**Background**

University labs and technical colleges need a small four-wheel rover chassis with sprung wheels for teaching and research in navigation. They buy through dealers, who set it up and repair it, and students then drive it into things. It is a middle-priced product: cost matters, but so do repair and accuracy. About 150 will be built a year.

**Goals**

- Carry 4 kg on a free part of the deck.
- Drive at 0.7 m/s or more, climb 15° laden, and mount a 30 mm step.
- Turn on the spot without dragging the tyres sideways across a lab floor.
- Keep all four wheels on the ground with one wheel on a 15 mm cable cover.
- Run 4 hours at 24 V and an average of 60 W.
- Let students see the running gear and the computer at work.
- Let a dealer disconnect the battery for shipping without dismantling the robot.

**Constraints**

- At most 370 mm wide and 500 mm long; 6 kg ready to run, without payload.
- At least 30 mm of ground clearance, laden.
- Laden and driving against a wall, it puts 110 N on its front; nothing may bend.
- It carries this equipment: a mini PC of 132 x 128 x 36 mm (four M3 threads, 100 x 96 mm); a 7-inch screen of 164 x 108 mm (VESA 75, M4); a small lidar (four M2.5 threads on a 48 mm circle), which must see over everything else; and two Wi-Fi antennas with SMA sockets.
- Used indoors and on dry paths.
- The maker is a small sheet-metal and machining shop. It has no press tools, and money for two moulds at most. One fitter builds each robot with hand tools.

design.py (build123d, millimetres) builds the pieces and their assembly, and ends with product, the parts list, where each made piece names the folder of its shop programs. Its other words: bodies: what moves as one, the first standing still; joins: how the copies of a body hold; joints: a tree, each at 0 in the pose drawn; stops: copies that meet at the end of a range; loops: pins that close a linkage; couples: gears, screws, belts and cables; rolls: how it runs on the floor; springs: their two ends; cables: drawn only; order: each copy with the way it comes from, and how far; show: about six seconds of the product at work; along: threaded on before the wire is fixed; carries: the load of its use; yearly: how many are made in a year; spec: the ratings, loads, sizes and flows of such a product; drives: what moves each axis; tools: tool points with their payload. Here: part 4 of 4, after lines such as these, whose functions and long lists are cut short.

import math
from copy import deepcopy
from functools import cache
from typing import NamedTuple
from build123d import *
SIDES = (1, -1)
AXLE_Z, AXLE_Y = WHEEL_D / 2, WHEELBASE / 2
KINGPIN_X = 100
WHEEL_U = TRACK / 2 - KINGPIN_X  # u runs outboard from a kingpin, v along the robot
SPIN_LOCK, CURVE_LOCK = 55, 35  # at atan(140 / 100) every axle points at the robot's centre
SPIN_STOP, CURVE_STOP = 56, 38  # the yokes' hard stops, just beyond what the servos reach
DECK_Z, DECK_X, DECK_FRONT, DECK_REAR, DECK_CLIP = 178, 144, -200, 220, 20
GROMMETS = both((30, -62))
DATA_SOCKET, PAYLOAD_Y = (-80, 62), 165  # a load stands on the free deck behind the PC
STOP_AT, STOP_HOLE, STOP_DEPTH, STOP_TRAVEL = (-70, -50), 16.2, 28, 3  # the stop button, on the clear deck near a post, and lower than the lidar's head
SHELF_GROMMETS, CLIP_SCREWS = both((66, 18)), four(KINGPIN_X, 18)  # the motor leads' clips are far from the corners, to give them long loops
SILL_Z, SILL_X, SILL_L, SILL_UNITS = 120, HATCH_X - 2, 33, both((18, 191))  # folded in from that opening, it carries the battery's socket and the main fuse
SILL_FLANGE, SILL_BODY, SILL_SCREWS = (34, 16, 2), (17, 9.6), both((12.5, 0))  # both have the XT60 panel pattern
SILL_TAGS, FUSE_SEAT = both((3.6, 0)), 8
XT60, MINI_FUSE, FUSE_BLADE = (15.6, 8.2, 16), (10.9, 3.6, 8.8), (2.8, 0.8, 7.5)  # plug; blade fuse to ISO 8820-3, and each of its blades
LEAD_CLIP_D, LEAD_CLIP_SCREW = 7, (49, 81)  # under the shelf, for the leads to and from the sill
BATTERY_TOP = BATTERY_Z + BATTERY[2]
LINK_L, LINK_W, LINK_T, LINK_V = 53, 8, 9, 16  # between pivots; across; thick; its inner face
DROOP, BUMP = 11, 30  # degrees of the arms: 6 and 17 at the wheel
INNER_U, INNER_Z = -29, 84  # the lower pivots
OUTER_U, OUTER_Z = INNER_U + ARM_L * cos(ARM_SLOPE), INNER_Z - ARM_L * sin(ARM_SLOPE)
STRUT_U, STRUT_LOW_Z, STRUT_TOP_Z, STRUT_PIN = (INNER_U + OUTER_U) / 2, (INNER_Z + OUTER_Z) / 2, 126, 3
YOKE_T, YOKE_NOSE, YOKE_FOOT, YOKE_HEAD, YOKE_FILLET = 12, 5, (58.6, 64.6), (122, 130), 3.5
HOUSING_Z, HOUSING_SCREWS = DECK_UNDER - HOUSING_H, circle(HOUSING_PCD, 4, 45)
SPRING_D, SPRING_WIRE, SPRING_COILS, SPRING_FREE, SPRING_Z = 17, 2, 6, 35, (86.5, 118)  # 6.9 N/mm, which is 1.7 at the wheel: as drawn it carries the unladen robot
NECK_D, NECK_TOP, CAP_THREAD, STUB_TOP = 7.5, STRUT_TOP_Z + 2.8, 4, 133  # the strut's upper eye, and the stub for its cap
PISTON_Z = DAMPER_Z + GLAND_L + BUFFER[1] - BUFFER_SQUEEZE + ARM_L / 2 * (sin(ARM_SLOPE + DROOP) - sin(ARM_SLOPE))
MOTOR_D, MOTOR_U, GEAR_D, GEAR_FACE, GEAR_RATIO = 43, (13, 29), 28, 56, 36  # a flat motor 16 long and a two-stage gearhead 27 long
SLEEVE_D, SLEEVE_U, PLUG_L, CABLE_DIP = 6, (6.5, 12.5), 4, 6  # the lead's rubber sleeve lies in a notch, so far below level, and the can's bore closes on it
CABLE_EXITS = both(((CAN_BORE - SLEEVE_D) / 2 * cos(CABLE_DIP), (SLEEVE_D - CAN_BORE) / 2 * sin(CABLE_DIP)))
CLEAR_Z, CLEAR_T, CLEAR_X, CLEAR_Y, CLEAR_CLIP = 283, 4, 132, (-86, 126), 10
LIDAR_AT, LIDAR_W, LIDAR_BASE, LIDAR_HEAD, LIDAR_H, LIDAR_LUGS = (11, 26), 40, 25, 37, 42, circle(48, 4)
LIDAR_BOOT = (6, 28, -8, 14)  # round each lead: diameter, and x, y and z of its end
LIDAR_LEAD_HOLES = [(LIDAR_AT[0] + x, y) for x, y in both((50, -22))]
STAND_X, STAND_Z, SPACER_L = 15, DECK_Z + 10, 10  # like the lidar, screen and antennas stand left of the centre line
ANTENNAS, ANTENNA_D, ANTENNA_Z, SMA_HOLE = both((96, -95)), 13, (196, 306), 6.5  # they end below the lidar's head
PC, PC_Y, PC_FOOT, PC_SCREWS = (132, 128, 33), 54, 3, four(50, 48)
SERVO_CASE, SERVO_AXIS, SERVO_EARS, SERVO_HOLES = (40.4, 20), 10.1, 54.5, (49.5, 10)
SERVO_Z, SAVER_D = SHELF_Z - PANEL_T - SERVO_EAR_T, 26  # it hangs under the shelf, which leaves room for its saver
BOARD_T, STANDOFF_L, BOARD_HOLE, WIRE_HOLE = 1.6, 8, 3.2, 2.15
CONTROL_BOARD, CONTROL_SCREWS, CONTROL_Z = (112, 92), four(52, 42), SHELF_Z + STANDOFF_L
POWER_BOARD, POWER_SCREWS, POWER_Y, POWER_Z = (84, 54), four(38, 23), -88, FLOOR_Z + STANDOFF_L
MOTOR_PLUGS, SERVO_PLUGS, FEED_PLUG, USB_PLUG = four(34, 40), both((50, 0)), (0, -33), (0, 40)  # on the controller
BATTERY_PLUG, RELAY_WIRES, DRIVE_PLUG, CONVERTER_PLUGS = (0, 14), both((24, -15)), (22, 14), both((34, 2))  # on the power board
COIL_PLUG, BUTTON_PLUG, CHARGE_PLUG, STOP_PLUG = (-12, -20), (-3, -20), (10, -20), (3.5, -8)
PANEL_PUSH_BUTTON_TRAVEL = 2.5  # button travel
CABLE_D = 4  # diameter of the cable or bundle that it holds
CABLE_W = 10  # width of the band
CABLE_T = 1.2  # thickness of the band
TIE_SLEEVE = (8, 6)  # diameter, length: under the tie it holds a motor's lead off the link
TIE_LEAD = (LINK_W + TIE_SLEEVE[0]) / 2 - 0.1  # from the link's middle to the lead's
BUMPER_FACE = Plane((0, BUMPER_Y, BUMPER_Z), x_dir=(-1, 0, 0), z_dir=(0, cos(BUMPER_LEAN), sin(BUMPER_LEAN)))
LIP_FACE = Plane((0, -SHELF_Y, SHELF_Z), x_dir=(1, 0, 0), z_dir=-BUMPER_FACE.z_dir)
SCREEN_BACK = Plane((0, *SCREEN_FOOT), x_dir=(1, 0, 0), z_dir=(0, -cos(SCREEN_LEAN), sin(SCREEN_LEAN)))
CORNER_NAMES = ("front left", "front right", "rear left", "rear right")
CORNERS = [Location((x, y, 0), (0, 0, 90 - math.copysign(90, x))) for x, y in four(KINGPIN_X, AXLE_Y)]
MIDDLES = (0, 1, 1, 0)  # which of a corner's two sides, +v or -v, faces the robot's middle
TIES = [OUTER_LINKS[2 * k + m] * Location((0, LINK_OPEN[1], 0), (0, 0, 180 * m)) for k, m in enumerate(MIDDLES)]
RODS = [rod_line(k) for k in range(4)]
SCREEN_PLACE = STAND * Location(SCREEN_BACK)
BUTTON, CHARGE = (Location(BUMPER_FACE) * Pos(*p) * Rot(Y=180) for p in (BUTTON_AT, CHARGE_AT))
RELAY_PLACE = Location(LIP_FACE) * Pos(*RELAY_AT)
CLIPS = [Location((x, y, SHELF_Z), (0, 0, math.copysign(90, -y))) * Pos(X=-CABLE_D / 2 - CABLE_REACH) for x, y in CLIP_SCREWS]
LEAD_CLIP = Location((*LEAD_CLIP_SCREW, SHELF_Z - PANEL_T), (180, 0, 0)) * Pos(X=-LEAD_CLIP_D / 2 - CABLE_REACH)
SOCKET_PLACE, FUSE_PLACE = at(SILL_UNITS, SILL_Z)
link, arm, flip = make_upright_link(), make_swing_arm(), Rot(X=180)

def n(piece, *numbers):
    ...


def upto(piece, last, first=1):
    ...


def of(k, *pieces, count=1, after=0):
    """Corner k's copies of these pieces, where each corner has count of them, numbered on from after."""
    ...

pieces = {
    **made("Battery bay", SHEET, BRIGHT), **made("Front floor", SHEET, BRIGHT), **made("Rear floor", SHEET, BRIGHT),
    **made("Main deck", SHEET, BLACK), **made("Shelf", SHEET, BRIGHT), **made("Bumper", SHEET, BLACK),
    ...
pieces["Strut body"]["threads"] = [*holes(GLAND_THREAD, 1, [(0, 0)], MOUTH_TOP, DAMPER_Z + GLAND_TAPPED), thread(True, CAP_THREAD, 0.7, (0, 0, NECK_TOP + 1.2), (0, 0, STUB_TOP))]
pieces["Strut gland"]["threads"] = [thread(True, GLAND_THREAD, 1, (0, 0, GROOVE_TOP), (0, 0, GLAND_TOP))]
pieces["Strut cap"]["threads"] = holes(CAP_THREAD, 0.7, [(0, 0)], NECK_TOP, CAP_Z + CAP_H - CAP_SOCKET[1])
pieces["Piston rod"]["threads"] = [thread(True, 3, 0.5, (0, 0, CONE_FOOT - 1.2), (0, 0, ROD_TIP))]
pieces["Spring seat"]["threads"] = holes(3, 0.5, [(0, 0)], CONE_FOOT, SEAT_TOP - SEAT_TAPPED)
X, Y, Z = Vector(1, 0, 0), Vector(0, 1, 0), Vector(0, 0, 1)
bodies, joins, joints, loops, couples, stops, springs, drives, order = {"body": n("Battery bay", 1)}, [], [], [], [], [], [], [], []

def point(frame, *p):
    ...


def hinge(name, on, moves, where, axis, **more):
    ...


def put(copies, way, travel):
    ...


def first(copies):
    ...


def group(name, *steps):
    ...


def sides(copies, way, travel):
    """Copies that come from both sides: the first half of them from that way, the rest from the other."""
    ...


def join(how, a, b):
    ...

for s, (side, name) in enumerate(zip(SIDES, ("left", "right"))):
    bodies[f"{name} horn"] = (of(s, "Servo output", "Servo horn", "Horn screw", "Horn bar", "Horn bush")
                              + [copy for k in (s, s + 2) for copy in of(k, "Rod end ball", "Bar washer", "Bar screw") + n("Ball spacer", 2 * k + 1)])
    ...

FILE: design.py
for k, (name, corner) in enumerate(zip(CORNER_NAMES, CORNERS)):
    out, v = X * SIDES[k % 2], Y * SIDES[k % 2]
    yoke, lower, upper, carrier, strut, piston, wheel, rotor, rod = (
        f"{name} {part}" for part in ("yoke", "lower arm", "upper arm", "carrier", "strut", "piston", "wheel", "rotor", "track rod"))
    inner_links, outer_links = of(k, "Upright link", count=2), of(k, "Upright link", count=2, after=8)
    inner_bushes, outer_bushes = of(k, "Pivot bush", count=4), of(k, "Pivot bush", count=4, after=16)
    inner_pivots, outer_pivots = of(k, "Pivot screw", count=4), of(k, "Pivot screw", count=4, after=16)
    lower_arm, upper_arm = of(k, "Swing arm"), of(k, "Swing arm", after=4)
    gearmotor = of(k, "Gearhead case", "Gearhead output", "Motor stator", "Motor rotor", "Motor encoder")
    inner_rings, outer_rings, cross_pins = (of(k, piece, count=2) for piece in ("Wheel bearing inner", "Wheel bearing outer", "Cross pin"))
    spacers, dowels, seals = of(k, "Link spacer", count=2), of(k, "Link dowel", count=4), of(k, "Lead sleeve", "Blanking plug")

    bodies[yoke] = (of(k, "Steering yoke", "Kingpin", "Steering lever", "Top bearing inner", "Kingpin washer", "Kingpin screw", "Foot pin", "Stop pin", "Strut top pin", "Left-hand rod end ball", "Ball screw")
                    + cross_pins + inner_links + inner_bushes + spacers + of(k, "Inner link screw", count=4) + n("Ball spacer", 2 * k + 2))
    bodies[lower] = lower_arm + inner_pivots[::2] + outer_pivots[::2] + of(k, "Strut low pin")
    bodies[upper] = upper_arm + inner_pivots[1::2] + outer_pivots[1::2]
    bodies[carrier] = (of(k, "Motor carrier", "Motor can", "Motor stator", "Motor encoder", "Gearhead case", "Bearing retainer", "Cable tie", "Tie sleeve")
                       + of(k, "Can screw", count=3) + of(k, "Gearhead screw", "Outer link screw", count=4)
                       + inner_rings + outer_links + outer_bushes + dowels + seals)
    bodies[strut] = of(k, "Strut body", "Strut gland", "Rod seal", "Gland seal", "Strut cap", "Strut spring")
    bodies[piston] = of(k, "Piston rod", "Spring seat", "Bump stop", "Rebound buffer")
    bodies[wheel] = (of(k, "Wheel hub", "Gearhead output", "Hub cover", "Rim", "Tyre", "Tyre insert")
                     + of(k, "Rim screw", count=3) + of(k, "Rim ring", count=2) + outer_rings)
    bodies[rotor] = of(k, "Motor rotor")
    bodies[rod] = of(k, "Track rod", "Rod end", "Jam nut", "Left-hand rod end", "Left-hand jam nut")

    hinge(f"{name} kingpin", "body", yoke, point(corner, 0, 0, HOUSING_Z), Z)
    hinge(f"{name} rod end", ("left horn", "right horn")[k % 2], rod, RODS[k][0], Z)  # both ends are balls, and move in one plane
    loops.append({"between": [rod, yoke], "at": list(RODS[k][1]), "axis": list(Z)})
    # It floats where spring and weight balance: at 0 unladen, at 10 with the payload in the middle. It hangs on its buffer only with its wheel off the ground.
    hinge(f"{name} suspension", yoke, lower, point(corner, INNER_U, 0, INNER_Z), -v, range=[-DROOP, BUMP], holds_by="load", lifted=True)
    hinge(f"{name} upper pivot", yoke, upper, point(corner, INNER_U, 0, INNER_Z + LINK_L), -v)
    hinge(f"{name} outer pivot", lower, carrier, point(corner, OUTER_U, 0, OUTER_Z), -v)
    loops.append({"between": [upper, carrier], "at": point(corner, OUTER_U, 0, OUTER_Z + LINK_L), "axis": list(v)})
    hinge(f"{name} strut pin", yoke, strut, point(corner, STRUT_U, 0, STRUT_TOP_Z), -v)
    joints.append({"name": f"{name} stroke", "type": "slide", "on": strut, "moves": piston, "at": point(corner, STRUT_U, 0, PISTON_Z), "axis": list(Z)})
    loops.append({"between": [piston, lower], "at": point(corner, STRUT_U, 0, STRUT_LOW_Z), "axis": list(v)})
    stops += [{"joint": f"{name} suspension", "at": -DROOP, "between": of(k, "Rebound buffer", "Strut gland")},
              {"joint": f"{name} suspension", "at": BUMP, "between": of(k, "Bump stop", "Strut gland")}]
    stops += [{"joint": f"{name} kingpin", "at": angle * SIDES[MIDDLES[k]], "between": of(k, "Stop pin", "Broad arm")} for angle in (-SPIN_STOP, CURVE_STOP)]
    springs.append({"copy": of(k, "Strut spring")[0], "from": [piston, point(corner, STRUT_U, 0, SPRING_Z[0])], "to": [strut, point(corner, STRUT_U, 0, SPRING_Z[1])]})
    hinge(f"{name} drive", carrier, wheel, point(corner, WHEEL_U, 0, AXLE_Z), X)
    hinge(f"{name} motor", carrier, rotor, point(corner, sum(MOTOR_U) / 2, 0, AXLE_Z), X)
    couples.append({"follows": f"{name} motor", "drive": f"{name} drive", "ratio": GEAR_RATIO, "between": of(k, "Motor rotor", "Gearhead output"), "unit": True})
    drives.append({"joint": f"{name} drive", "by": of(k, "Motor stator", "Motor rotor"), "rated": 1.3, "peak": 2.6, "speed": 680})  # 20 W at 4070 rpm, 77% through the gears

    join("press", inner_bushes + outer_bushes, [link for link in inner_links + outer_links for _ in range(2)])
    join("press", cross_pins, of(k, "Kingpin"))
    join("press", cross_pins, of(k, "Steering yoke", "Steering lever"))
    join("press", of(k, "Strut top pin", "Strut low pin", "Arm dowel"), of(k, "Steering yoke") + lower_arm + of(k, "Broad arm"))
    join("press", of(k, "Top bearing outer", "Low bush"), of(k, "Bearing housing", "Broad arm"))  # the top bearing locates the yoke; its foot floats in the bush
    join("press", of(k, "Foot pin", "Stop pin") + spacers, of(k, "Steering yoke"))
    join("press", dowels + seals, of(k, "Motor carrier"))
    join("tie", of(k, "Cable tie") * 2, [outer_links[MIDDLES[k]], *of(k, "Tie sleeve")])
    join("press", outer_rings, of(k, "Wheel hub"))
    join("glue", of(k, "Rim ring", count=2), of(k, "Rim"))
    join("glue", of(k, "Rim ring", count=2), of(k, "Tyre"))

    for j, link in enumerate(inner_links + outer_links):
        order.append(group(f"{name} link {j + 1}", first([link]), put((inner_bushes + outer_bushes)[2 * j:2 * j + 2], v * (2 * (j % 2) - 1), 10)))
    links = [f"@{name} link {j + 1}" for j in range(4)]
    order += [
        group(f"{name} gland", first(of(k, "Strut gland")), put(of(k, "Rod seal"), Z, 5), put(of(k, "Gland seal"), Z, 6)),
        group(f"{name} cartridge", first(of(k, "Piston rod")), put(of(k, "Rebound buffer"), -Z, 30), put([f"@{name} gland"], -Z, 25)),
        group(f"{name} strut", first(of(k, "Strut body")), put([f"@{name} cartridge"], -Z, 15),  # closed, and tried for leaks, before the spring goes on
              put(of(k, "Bump stop"), -Z, 10), put(of(k, "Strut spring"), -Z, 45), put(of(k, "Spring seat"), -Z, 10)),
        group(f"{name} hub", first(of(k, "Wheel hub")), put([inner_rings[1], outer_rings[1]], out, 10), put([inner_rings[0], outer_rings[0]], -out, 10)),
        group(f"{name} carrier", first(of(k, "Motor carrier")), *sides(dowels, v, 8), put(seals, -out, 10)),
        group(f"{name} drive", first(of(k, "Motor can")), put(gearmotor, -out, 60), put([f"@{name} hub"], out, 35), put(of(k, "Bearing retainer"), out, 20),
              put(of(k, "Gearhead screw", count=4), out, 20), put([f"@{name} carrier"], -out, 10), put(of(k, "Can screw", count=3), -out, 20)),
        group(f"{name} corner", first(of(k, "Steering yoke")), put(of(k, "Foot pin", "Stop pin"), -Z, 12), *sides(spacers, v, 30),
              {"put": [f"@{name} strut"], "path": [list(Z * (YOKE_HEAD[0] - STUB_TOP - 0.3)), list(out * 40)]}, put(of(k, "Strut top pin"), v, 20), put(of(k, "Strut cap"), Z, 20),
              put(of(k, "Kingpin"), Z, 12), put(of(k, "Steering lever"), Z, 30), put(cross_pins, v, 20),
              put(lower_arm, out, 50), put(of(k, "Strut low pin"), v, 35), put(upper_arm, -out, 50),
              *sides(links[:2], v, 15), *sides(of(k, "Inner link screw", count=4), v, 20), *sides(inner_pivots, v, 25),
              put([f"@{name} drive"], out, 25), *sides(links[2:], v, 15), *sides(of(k, "Outer link screw", count=4), v, 20), *sides(outer_pivots, v, 25),
              put(of(k, "Tie sleeve"), v * SIDES[MIDDLES[k]], 12), {"put": of(k, "Cable tie"), "in_place": "tied"}),
        group(f"{name} broad arm", first(of(k, "Broad arm")), put(of(k, "Low bush", "Arm dowel"), Z, 10)),
        group(f"{name} housing", first(of(k, "Bearing housing")), put(of(k, "Top bearing inner", "Top bearing outer"), -Z, 10)),
        group(f"{name} tyre", first(of(k, "Tyre")), put(of(k, "Tyre insert"), out, 60), put(of(k, "Rim"), out, 60), *sides(of(k, "Rim ring", count=2), out, 15)),
    ]
    way = (RODS[k][0] - RODS[k][1]).normalized()
    order.append(group(f"{name} rod", first(of(k, "Track rod")), *sides(of(k, "Jam nut", "Left-hand jam nut"), way, 15),
                       *sides(of(k, "Rod end", "Rod end ball", "Left-hand rod end", "Left-hand rod end ball"), way, 15)))


def all_corners(part):
    return [f"@{name} {part}" for name in CORNER_NAMES]


join("press", upto("Clinch nut M3", 3) + upto("Clinch nut M4", 3), n("Rear panel", 1))
join("press", upto("Clinch nut M3", 7, 4) + upto("Clinch nut M4", 7, 4), n("Battery bay", 1))
join("press", upto("Clinch nut M4", 11, 8), n("Front floor", 1, 1) + n("Rear floor", 1, 1))
join("press", upto("Clinch nut M3", 9, 8), n("Screen stand", 1))
join("press", upto("Panel stud", 4), n("Bumper", 1, 1) + n("Rear panel", 1, 1))
join("glue", upto("Reflector", 2), n("Rear door", 1))
join("glue", n("Battery pad", 1) + upto("Battery cradle", 2), n("Battery bay", 1))
join("glue", n("Battery pad", 2), n("Battery", 1))
join("press", n("Socket cap", 1) + n("Main fuse", 1), n("Charge socket", 1) + n("Fuse holder", 1))
FACE_OUT, SCREEN_OUT = -BUMPER_FACE.z_dir, SCREEN_BACK.z_dir
bodies["button"] = n("Power button", 1)
joints.append({"name": "power", "type": "slide", "on": "body", "moves": "button", "at": point(BUTTON, 0, 0, 2), "axis": list(-FACE_OUT), "range": [0, PANEL_PUSH_BUTTON_TRAVEL]})
bodies["stop button"] = n("Stop button", 1)
joints.append({"name": "stop", "type": "slide", "on": "body", "moves": "stop button", "at": [*STOP_AT, CLEAR_Z + 8], "axis": list(-Z), "range": [0, STOP_TRAVEL]})
# Threads without a lock nut or locking patch are set with medium threadlocker, except beside the acrylic and in plastic cases.
# The bay screws and the shelf posts' lower screws are tightened from below once the deck sits on its posts' spigots, and the horn pivots' screws last, with the servos running.
order += [
    group("bumper", first(n("Bumper", 1)), put(upto("Panel stud", 2), FACE_OUT, 12),
          put(n("Power button body", 1) + n("Power button", 1), FACE_OUT, 45), put(n("Button nut", 1), -FACE_OUT, 40),
          put(n("Charge socket", 1), FACE_OUT, 20), put(n("Charge socket nut", 1), -FACE_OUT, 20), put(n("Socket cap", 1), FACE_OUT, 10)),
    group("front floor", first(n("Front floor", 1)), put(n("Clinch nut M4", 8, 9), Z, 8)),
    group("rear floor", first(n("Rear floor", 1)), put(n("Clinch nut M4", 10, 11), Z, 8)),
    group("rear panel", first(n("Rear panel", 1)), put(upto("Clinch nut M3", 3), -Y, 25), put(upto("Clinch nut M4", 3), -Z, 8),
          put(n("Panel stud", 3, 4), Y, 12), put(n("Panel stay", 3, 4), -Y, 15),
          put(n("Battery socket", 1) + n("Fuse holder", 1), Z, 12), put(upto("Sill screw", 4), Z, 12), put(upto("Sill nut", 4), -Z, 6)),
    group("door", first(n("Rear door", 1)), put(upto("Reflector", 2), Y, 10)),
    group("shelf", first(n("Shelf", 1)), put(upto("Shelf grommet", 2), Z, 10), *(put(of(s, "Servo case", "Servo output"), -Z, 20) for s in range(2)),
          put(upto("Servo screw", 8), Z, 15), put(upto("Lock nut", 8), -Z, 12),
          put(upto("Servo horn", 2), Z, 10), put(upto("Horn screw", 2), Z, 15),
          put(n("Main relay", 1), FACE_OUT, 10), put(n("Relay screw", 1), FACE_OUT, 15), put(n("Lock nut", 9), -FACE_OUT, 12),
          put(upto("Cable clip", 4), Z, 10), put(upto("Clip screw", 4), Z, 15), put(upto("Lock nut", 13, 10), -Z, 12),
          put(n("Lead clip", 1), -Z, 10), put(n("Clip screw", 5), -Z, 15), put(n("Lock nut", 14), Z, 12),
          put(upto("Standoff", 4), Z, 10), put(upto("Standoff screw", 4), -Z, 10)),
    group("screen", first(n("Screen stand", 1)), *sides(upto("Clinch nut M3", 9, 8), -X, 8), put(upto("Stand spacer", 4), -Z, 10), put(upto("Stand screw", 4), Z, 10),
          put(upto("Antenna socket", 2), -Z, 20), put(upto("Antenna nut", 2), Z, 15), *sides(upto("Antenna brace", 2), X, 10), *sides(upto("Brace screw", 2), X, 45),
          put(n("Screen case", 1) + n("Screen glass", 1), SCREEN_OUT, 20), put(upto("Screen screw", 4), -SCREEN_OUT, 10)),
    group("deck", first(n("Main deck", 1)), put(all_corners("housing"), -Z, 10), put(upto("Housing screw", 16), Z, 12),
          put(upto("Grommet", 2), Z, 10), put(n("Data socket", 1), Z, 20), put(n("Data socket nut", 1), -Z, 15),
          put(n("PC case", 1) + n("PC panel", 1) + n("PC sockets", 1) + upto("USB tongue", 6) + upto("LAN liner", 2) + upto("HDMI liner", 2), Z, 20),
          *(put(of(s, "Converter", "Converter cap"), Z, 20) for s in range(2)),
          put(upto("Equipment screw", 8), -Z, 10), put(["@screen"], Z, 30), put(upto("Spacer screw", 4), -Z, 10),
          put(upto("Tall post", 4), Z, 10), put(upto("Tall post screw", 4), -Z, 12)),
    group("clear deck", first(n("Clear deck", 1)), put(n("Lidar base", 1) + n("Lidar head", 1), Z, 10), put(upto("Lidar screw", 4), -Z, 15),
          put(n("Stop button body", 1) + n("Stop button", 1), Z, 35), put(n("Stop button nut", 1), -Z, 30)),
    first(n("Battery bay", 1)), put(upto("Clinch nut M3", 7, 4), -Z, 8), *sides(n("Clinch nut M4", 4, 6, 5, 7), -X, 8),
    put(["@front floor", "@rear floor"], Z, 50), put(upto("Bay screw", 4), -Z, 10),
    put(all_corners("broad arm"), -Z, 15), put(upto("Arm screw", 6), Z, 15), put(upto("Frame post", 4), Z, 10), put(upto("Post screw", 4), -Z, 20),
    put(n("Battery pad", 1) + upto("Battery cradle", 2), Z, 50), put(n("Battery", 1), Z, 50), put(n("Battery pad", 2), Z, 10), put(upto("Battery strap", 2), Z, 55), put(upto("Strap screw", 4), Z, 55),
    put(upto("Standoff", 8, 5), Z, 10), put(upto("Standoff screw", 8, 5), -Z, 10), put(n("Power board", 1), Z, 40), put(upto("Board screw", 8, 5), Z, 10),
    put(upto("Shelf post", 4) + upto("Bay post", 4), Z, 50), put(upto("Shelf screw", 8), -Z, 12),
    put(["@bumper"], Z, 130), put(upto("Panel screw", 2), Z, 15), put(upto("Panel stay", 2), -FACE_OUT, 50),
    put(["@shelf"], Z, 90), put(upto("Shelf screw", 16, 9), Z, 12), put(upto("Stay screw", 2), -FACE_OUT, 90),
    put(["@rear panel"], Y, 20), put(n("Stay screw", 3, 4), -Y, 90), put(n("Controller board", 1), Z, 20), put(upto("Board screw", 4), Z, 10),
    put(all_corners("corner"), Z, 140), put(upto("Ball spacer", 8), Z, 10), put(all_corners("rod"), Z, 20), put(upto("Ball screw", 4), Z, 20),
    put(upto("Bar washer", 4), Z, 5), put(["@left horn bar", "@right horn bar"], Z, 10), put(upto("Bar screw", 4), Z, 25), put(["@left horn pivot", "@right horn pivot"], Z, 10),
    put(["@deck"], Z, 115), put(upto("Deck screw", 7), Z, 12), put(upto("Kingpin washer", 4), Z, 8), put(upto("Kingpin screw", 4), Z, 10), *sides(n("Deck screw", 8, 10, 9, 11), X, 12),
    put(upto("Horn pivot washer", 4), Z, 5), put(upto("Horn pivot screw", 4), Z, 10), put(upto("Antenna", 2), Z, 50),
    {"put": ["@clear deck"], "path": [list(Z * 1), list(Y * 12), list(Z * 120)]}, put(upto("Clear deck washer", 4), Z, 5), put(upto("Clear deck screw", 4), Z, 15),
    *sides(n("Hub cover", 1, 3, 2, 4), X, 20), *sides([all_corners("tyre")[k] for k in (0, 2, 1, 3)], X, 60), *sides([c for k in (0, 2, 1, 3) for c in of(k, "Rim screw", count=3)], X, 20),
    {"put": n("Main fuse", 1) + n("Battery plug", 1), "path": [list(Z * 9), list(Y * 50)]}, put(["@door"], Y, 10), put(upto("Door screw", 2) + n("Door foot screw", 1), Y, 10),
]


def lead(d, colour, *way):
    """way: (point, direction) on the body, or (body, point, direction)."""
    return [{"d": d, "finish": f"{colour} plastic", "through": [[(*body, "body")[0], [round(c, 2) for c in p], [round(c, 3) for c in Vector(to).normalized()]] for *body, p, to in way]}]


def loom(d, colours, step, *way):
    """Single wires side by side, a step apart."""
    return [wire for k, colour in enumerate(colours) for wire in lead(d, colour, *((Vector(p) + step * (k - (len(colours) - 1) / 2), to) for p, to in way))]


def on_power(plug, above=0):
    return plug[0], plug[1] + POWER_Y, POWER_Z + BOARD_T + above


def on_control(plug, above=0):
    return *plug, CONTROL_Z + BOARD_T + above


# Battery 24 V 10 Ah (25.2 V nominal, 29.4 V full; 252 Wh, and 240 as charged through the diodes), 20 A: its XT60 plug and the 15 A fuse stand behind the rear door, and with the plug out nothing is live.
# From there an XT60 lead runs to the power board and the main relay (30 A), whose leads are soldered in and whose coil the power button and the stop button switch in series; coil and buttons have a two-core lead each.
# Charge socket 29.4 V 5 A: two-core lead and three-way VH plug to the power board, its own fuse and two blocking diodes.
# Switched 24 V from the power board: XT30 lead to the controller (13.3 A at most), and a fused pair to each converter (2 A).
# Converters: the right one 12 V 2.1 A to the PC, the left one 12 V 0.4 A to the screen. The lidar takes 5 V 0.2 A and its data from the PC's USB.
# Controller: 3.3 V 0.5 A for the processor and encoders, behind a 1 A fuse. When commands stop, the processor holds the wheels at rest and the servos where they are.
# Its cut-off relay (16 A DC) feeds the drive rail, which is clamped and watched. Dropped, by a fault or with the power, the relay puts 1.6 ohm across that rail:
# all four motors brake into it through their drivers' diodes, and the laden robot creeps down 15 degrees at 0.2 m/s, it has no parking brake.
# Drive rail 24 V 13.3 A: four three-phase drivers of 2.5 A, each with a shunt and comparator that chop at 2.2 A, and one eight-core drag-chain cable and 3 A plug to its motor and encoder.
# Two servo rails, each 12 V 5 A, stepped down from the drive rail: a 10 A VH plug and three cores of 0.5 mm2 to each servo (1.4 A, 4 A stalled).
# The controller's USB reaches the PC by the data socket. No lead reaches a wrong socket that it fits and would harm.
# Either button drops the main relay, and so cuts and brakes all drives. When power returns, the controller keeps them off until they are started afresh.
SUPPLY = ("black", "red")
PC_FRONT, LIP_UP = PC_Y - PC[1] / 2, LIP_FACE.y_dir
cables = [
    *lead(2.8, "red", (point(SOCKET_PLACE, *SILL_TAGS[1], -8), -Z), ((0, SILL_UNITS[0][1], SILL_Z - 21), -X), (point(FUSE_PLACE, *SILL_TAGS[0], -8), Z)),
    *loom(2.8, SUPPLY, X * 5, (on_power(DRIVE_PLUG), Z), (on_power(DRIVE_PLUG, 18), Z), ((8, -72, 138), Z), ((0, -56, 152), Y), (on_control(FEED_PLUG, 2.4), Y)),
    *lead(2.4, "green", (point(RELAY_PLACE, -11, -24, 0), -FACE_OUT), (on_power(COIL_PLUG, 26), -Z), (on_power(COIL_PLUG), -Z)),
    *lead(2.4, "black", (point(BUTTON, 0, 0, -37), -FACE_OUT), ((-17, -169, 106), (1, 2, -6)), ((-10, -150, 86), Y),
          ((-2, -119, 89), Y), (on_power(BUTTON_PLUG, 10), -Z), (on_power(BUTTON_PLUG), -Z)),
    *lead(2.4, "black", ((*STOP_AT, CLEAR_Z - STOP_DEPTH), -Z), ((-56, -58, 222), (2, -1, -4)), ((-27, -66.5, 184), -Z), ((-27, -66.5, 168), -Z),
          ((-16, -86, 108), (1, -1, -3)), (on_power(STOP_PLUG, 10), -Z), (on_power(STOP_PLUG), -Z)),
    *lead(3.2, "black", (point(CHARGE, 0, 0, -14), -FACE_OUT), ((18, -182, 104), (0, 1, -1)), ((14, -152, 87), Y),
          ((9, -120, 90), Y), (on_power(CHARGE_PLUG, 10), -Z), (on_power(CHARGE_PLUG), -Z)),
    *lead(3, "black", (on_control(USB_PLUG), Z), ((-6, 50, 165), (-1, 2, 0)), ((-40, 62, 152), (-3, 0, -1)), ((-68, 62, 150), -X), ((*DATA_SOCKET, DECK_Z - 12), Z)),
    *loom(1.3, ("red", "yellow", "black"), X * 1.5 + Y * 1.5, ((*DATA_SOCKET, DECK_Z + 16), Z), ((-80, 48, 208), -Y), ((-78, 22, 200), (1, -3, -1)), ((-PC[0] / 2, 12, 196), X)),
    *loom(2, ("black", "yellow"), Z * 2.6, ((116, -27, 191), -Y), ((108, -50, 197), (-3, -3, 1)), ((84, -76, 203), (-1, -3, 0)), (point(SCREEN_PLACE, 66, 20, 0), SCREEN_OUT)),
    *loom(2, ("black", "yellow"), Z * 2.6, ((-116, -27, 196), -Y), ((-94, -44, 203), X), ((-66, -40, 200), X), ((-40, PC_FRONT, 194), Y)),
    *lead(5, "black", ((STAND_X, PC_FRONT, 198), -Y), ((STAND_X, -60, 212), (0, -2, 1)), (point(SCREEN_PLACE, 0, 50, 0), SCREEN_OUT)),
]

for s, side in enumerate(SIDES):
    out, antenna_x, (hole_x, hole_y) = X * side, STAND_X + ANTENNAS[s][0], LIDAR_LEAD_HOLES[s]
    pin, lane, (sill_x, sill_y) = SILL_TAGS[s][0], side * 1.45, SILL_UNITS[s]
    upper, lower = (Vector(point(LEAD_CLIP, lane, 0, LEAD_CLIP_D / 2 + CABLE_T + z)) for z in (-1.45, 1.45))
    cables += [
        *lead(2.8, SUPPLY[s], ((74 + pin, 28, BATTERY_TOP), Z), ((58 + lane, 42 + lane, 123), Y * 0.8 - X + Z * 0.6), (upper - Y * CABLE_W / 2, Y), (upper + Y * CABLE_W / 2, Y),
              (upper + Y * 42, Y), ((23 + pin, 176, 151), Y - X * 0.35), (point(SOCKET_PLACE, pin, 0, SILL_FLANGE[2] + XT60[2]), -Z)),
        *lead(2.8, SUPPLY[s], ((sill_x + pin, sill_y, SILL_Z - 8), -Z), ((sill_x + pin + 4, 177, 101), X * 0.35 - Y), (lower + Y * CABLE_W, -Y), (lower - Y * CABLE_W / 2, -Y),
              ((12 + pin, 10, 122), -Y - X * 0.3), ((pin, -56, 117), -Y - Z * 0.3), (on_power((pin, BATTERY_PLUG[1]), 26), -Z), (on_power((pin, BATTERY_PLUG[1])), -Z)),
        *lead(2.8, "red", (point(RELAY_PLACE, side * 8, -8, 16), LIP_UP), (point(RELAY_PLACE, side * 19, 3, 16), out), (point(RELAY_PLACE, side * 30, -8, 15), -LIP_UP),
              (on_power(RELAY_WIRES[s], 14), -Z), (on_power(RELAY_WIRES[s]), -Z)),
        *loom(2, SUPPLY, X * 2.6, (on_power(CONVERTER_PLUGS[s]), Z), (on_power(CONVERTER_PLUGS[s], 24), Z), ((*GROMMETS[s], 160), Z), ((*GROMMETS[s], 181), Z),
              ((side * 46, -58, 193), out + Y * 0.3), ((side * 92, -46, 187), out + Y * 0.6), ((side * 103, -27, 186), Y)),
        *lead(3.6, "black", ((side * (KINGPIN_X - SERVO_AXIS), 0, SERVO_Z - 22), -out), ((*SHELF_GROMMETS[s], 134), Z), ((*SHELF_GROMMETS[s], 157), Z),
              ((side * 58, 9, 170), -out - Y), (on_control(SERVO_PLUGS[s], 8), -Z), (on_control(SERVO_PLUGS[s]), -Z)),
        *lead(3.5, "black", ((LIDAR_AT[0] + side * LIDAR_BOOT[1], LIDAR_AT[1] + LIDAR_BOOT[2], CLEAR_Z + LIDAR_BOOT[3]), out), ((hole_x - side * 2, -6, CLEAR_Z + 15), out * 0.2 - Y),
              ((hole_x, hole_y, CLEAR_Z), -Z), ((hole_x, hole_y - 2, 222), -Z), ((hole_x, PC_FRONT, 206), Y)),
        *lead(1.8, "black", ((antenna_x, ANTENNAS[s][1] + 2.5, 182), Y), ((antenna_x - side * 4, -62, 180.5), Y - out * 0.6),
              ((side * 62, -26, 183), Y - out * 0.4), ((side * 60, PC_FRONT, 187), Y)),
    ]
# A motor's cable leaves its sleeve under the outer link, climbs outside the arms to a sleeve that is tied to that link, and loops outboard of the track rod to its clip.
# The loop is 140 long, a third more than the straight way at full lock: over all locks and bumps it touches nothing, and bends to no less than 17.
for k, (name, corner) in enumerate(zip(CORNER_NAMES, CORNERS)):
    side, end = SIDES[k % 2], -SIDES[k // 2]
    out, middle, carrier = X * side, Y * -end, f"{name} carrier"
    clip, tie, (exit_v, exit_z) = Vector(point(CLIPS[k], 0, 0, CABLE_D / 2 + CABLE_T)), Vector(point(TIES[k], TIE_LEAD, 0, LINK_T / 2)), CABLE_EXITS[0]

    def beside(u, v, z):
        return corner.position + out * u + middle * v + Z * z

    cables += lead(CABLE_D, "black", (carrier, beside(MOTOR_U[0], exit_v, AXLE_Z + exit_z), -out), (carrier, beside(SLEEVE_U[0], exit_v, AXLE_Z + exit_z), -out), (carrier, beside(-6.5, 21, 79), Z),
                   (carrier, tie - Z * TIE_SLEEVE[1] / 2, Z), (carrier, tie + Z * TIE_SLEEVE[1] / 2, Z), (beside(5, 29.5, 147), out + middle + Z * 1.1), (beside(27, 60, 157.5), middle + out * 0.45),
                   (beside(29, 98, 149), middle - out * 0.55 - Z * 0.35), (clip + out * CABLE_W / 2, -out), (clip - out * CABLE_W / 2, -out),
                   ((side * 70, end * 34, 156), Z * 0.9 - out - middle * 0.3), ((side * 48, end * 39, 170), -out - middle * 0.15), (on_control(MOTOR_PLUGS[k], 6), -Z), (on_control(MOTOR_PLUGS[k]), -Z))

DRIVE_JOINTS = [f"{name} drive" for name in CORNER_NAMES]
product = {
    "name": "Four-wheel suspension rover chassis",
    "yearly": 150,
    "pieces": pieces, "bodies": bodies, "joins": joins, "joints": joints, "loops": loops, "couples": couples, "stops": stops, "springs": springs, "drives": drives,
    "rolls": {"along": [0, -1, 0], "wheels": [[joint, f"Tyre-{k + 1}"] for k, joint in enumerate(DRIVE_JOINTS)]},
    "cables": cables, "order": order,
    "carries": [{"on": ["Main deck-1"], "newtons": 40}],
    "tools": [{"on": "Main deck-1", "at": [0, PAYLOAD_Y, DECK_Z], "payload_kg": 4}],
    "spec": {"size": [331, 460, None], "grams": 6000, "volts": 24, "watts": 60, "run_hours": 4,
             "loads": [{"on": "Bumper-1", "newtons": 110, "way": list(Y), "at": point(Location(BUMPER_FACE), 0, 54, 0)}]},  # all four wheels, laden, against a wall
    "show": [
        {"move": {"roll": 250}, "seconds": 1.5},
        {"move": {"front left suspension": 27, "rear right suspension": 27}, "seconds": 0.5},
        {"move": {"front left suspension": 0, "rear right suspension": 0, "front right suspension": 27, "rear left suspension": 27}, "seconds": 0.5},
        {"move": {"front right suspension": 0, "rear left suspension": 0, "left steering": 30, "right steering": 17.5}, "seconds": 0.8},
        {"move": {"left steering": -SPIN_LOCK, "right steering": SPIN_LOCK}, "seconds": 1.2},
        {"move": {"left steering": 0, "right steering": 0}, "seconds": 0.7},
        {"move": {"roll": 0}, "seconds": 1.3},
    ],
}
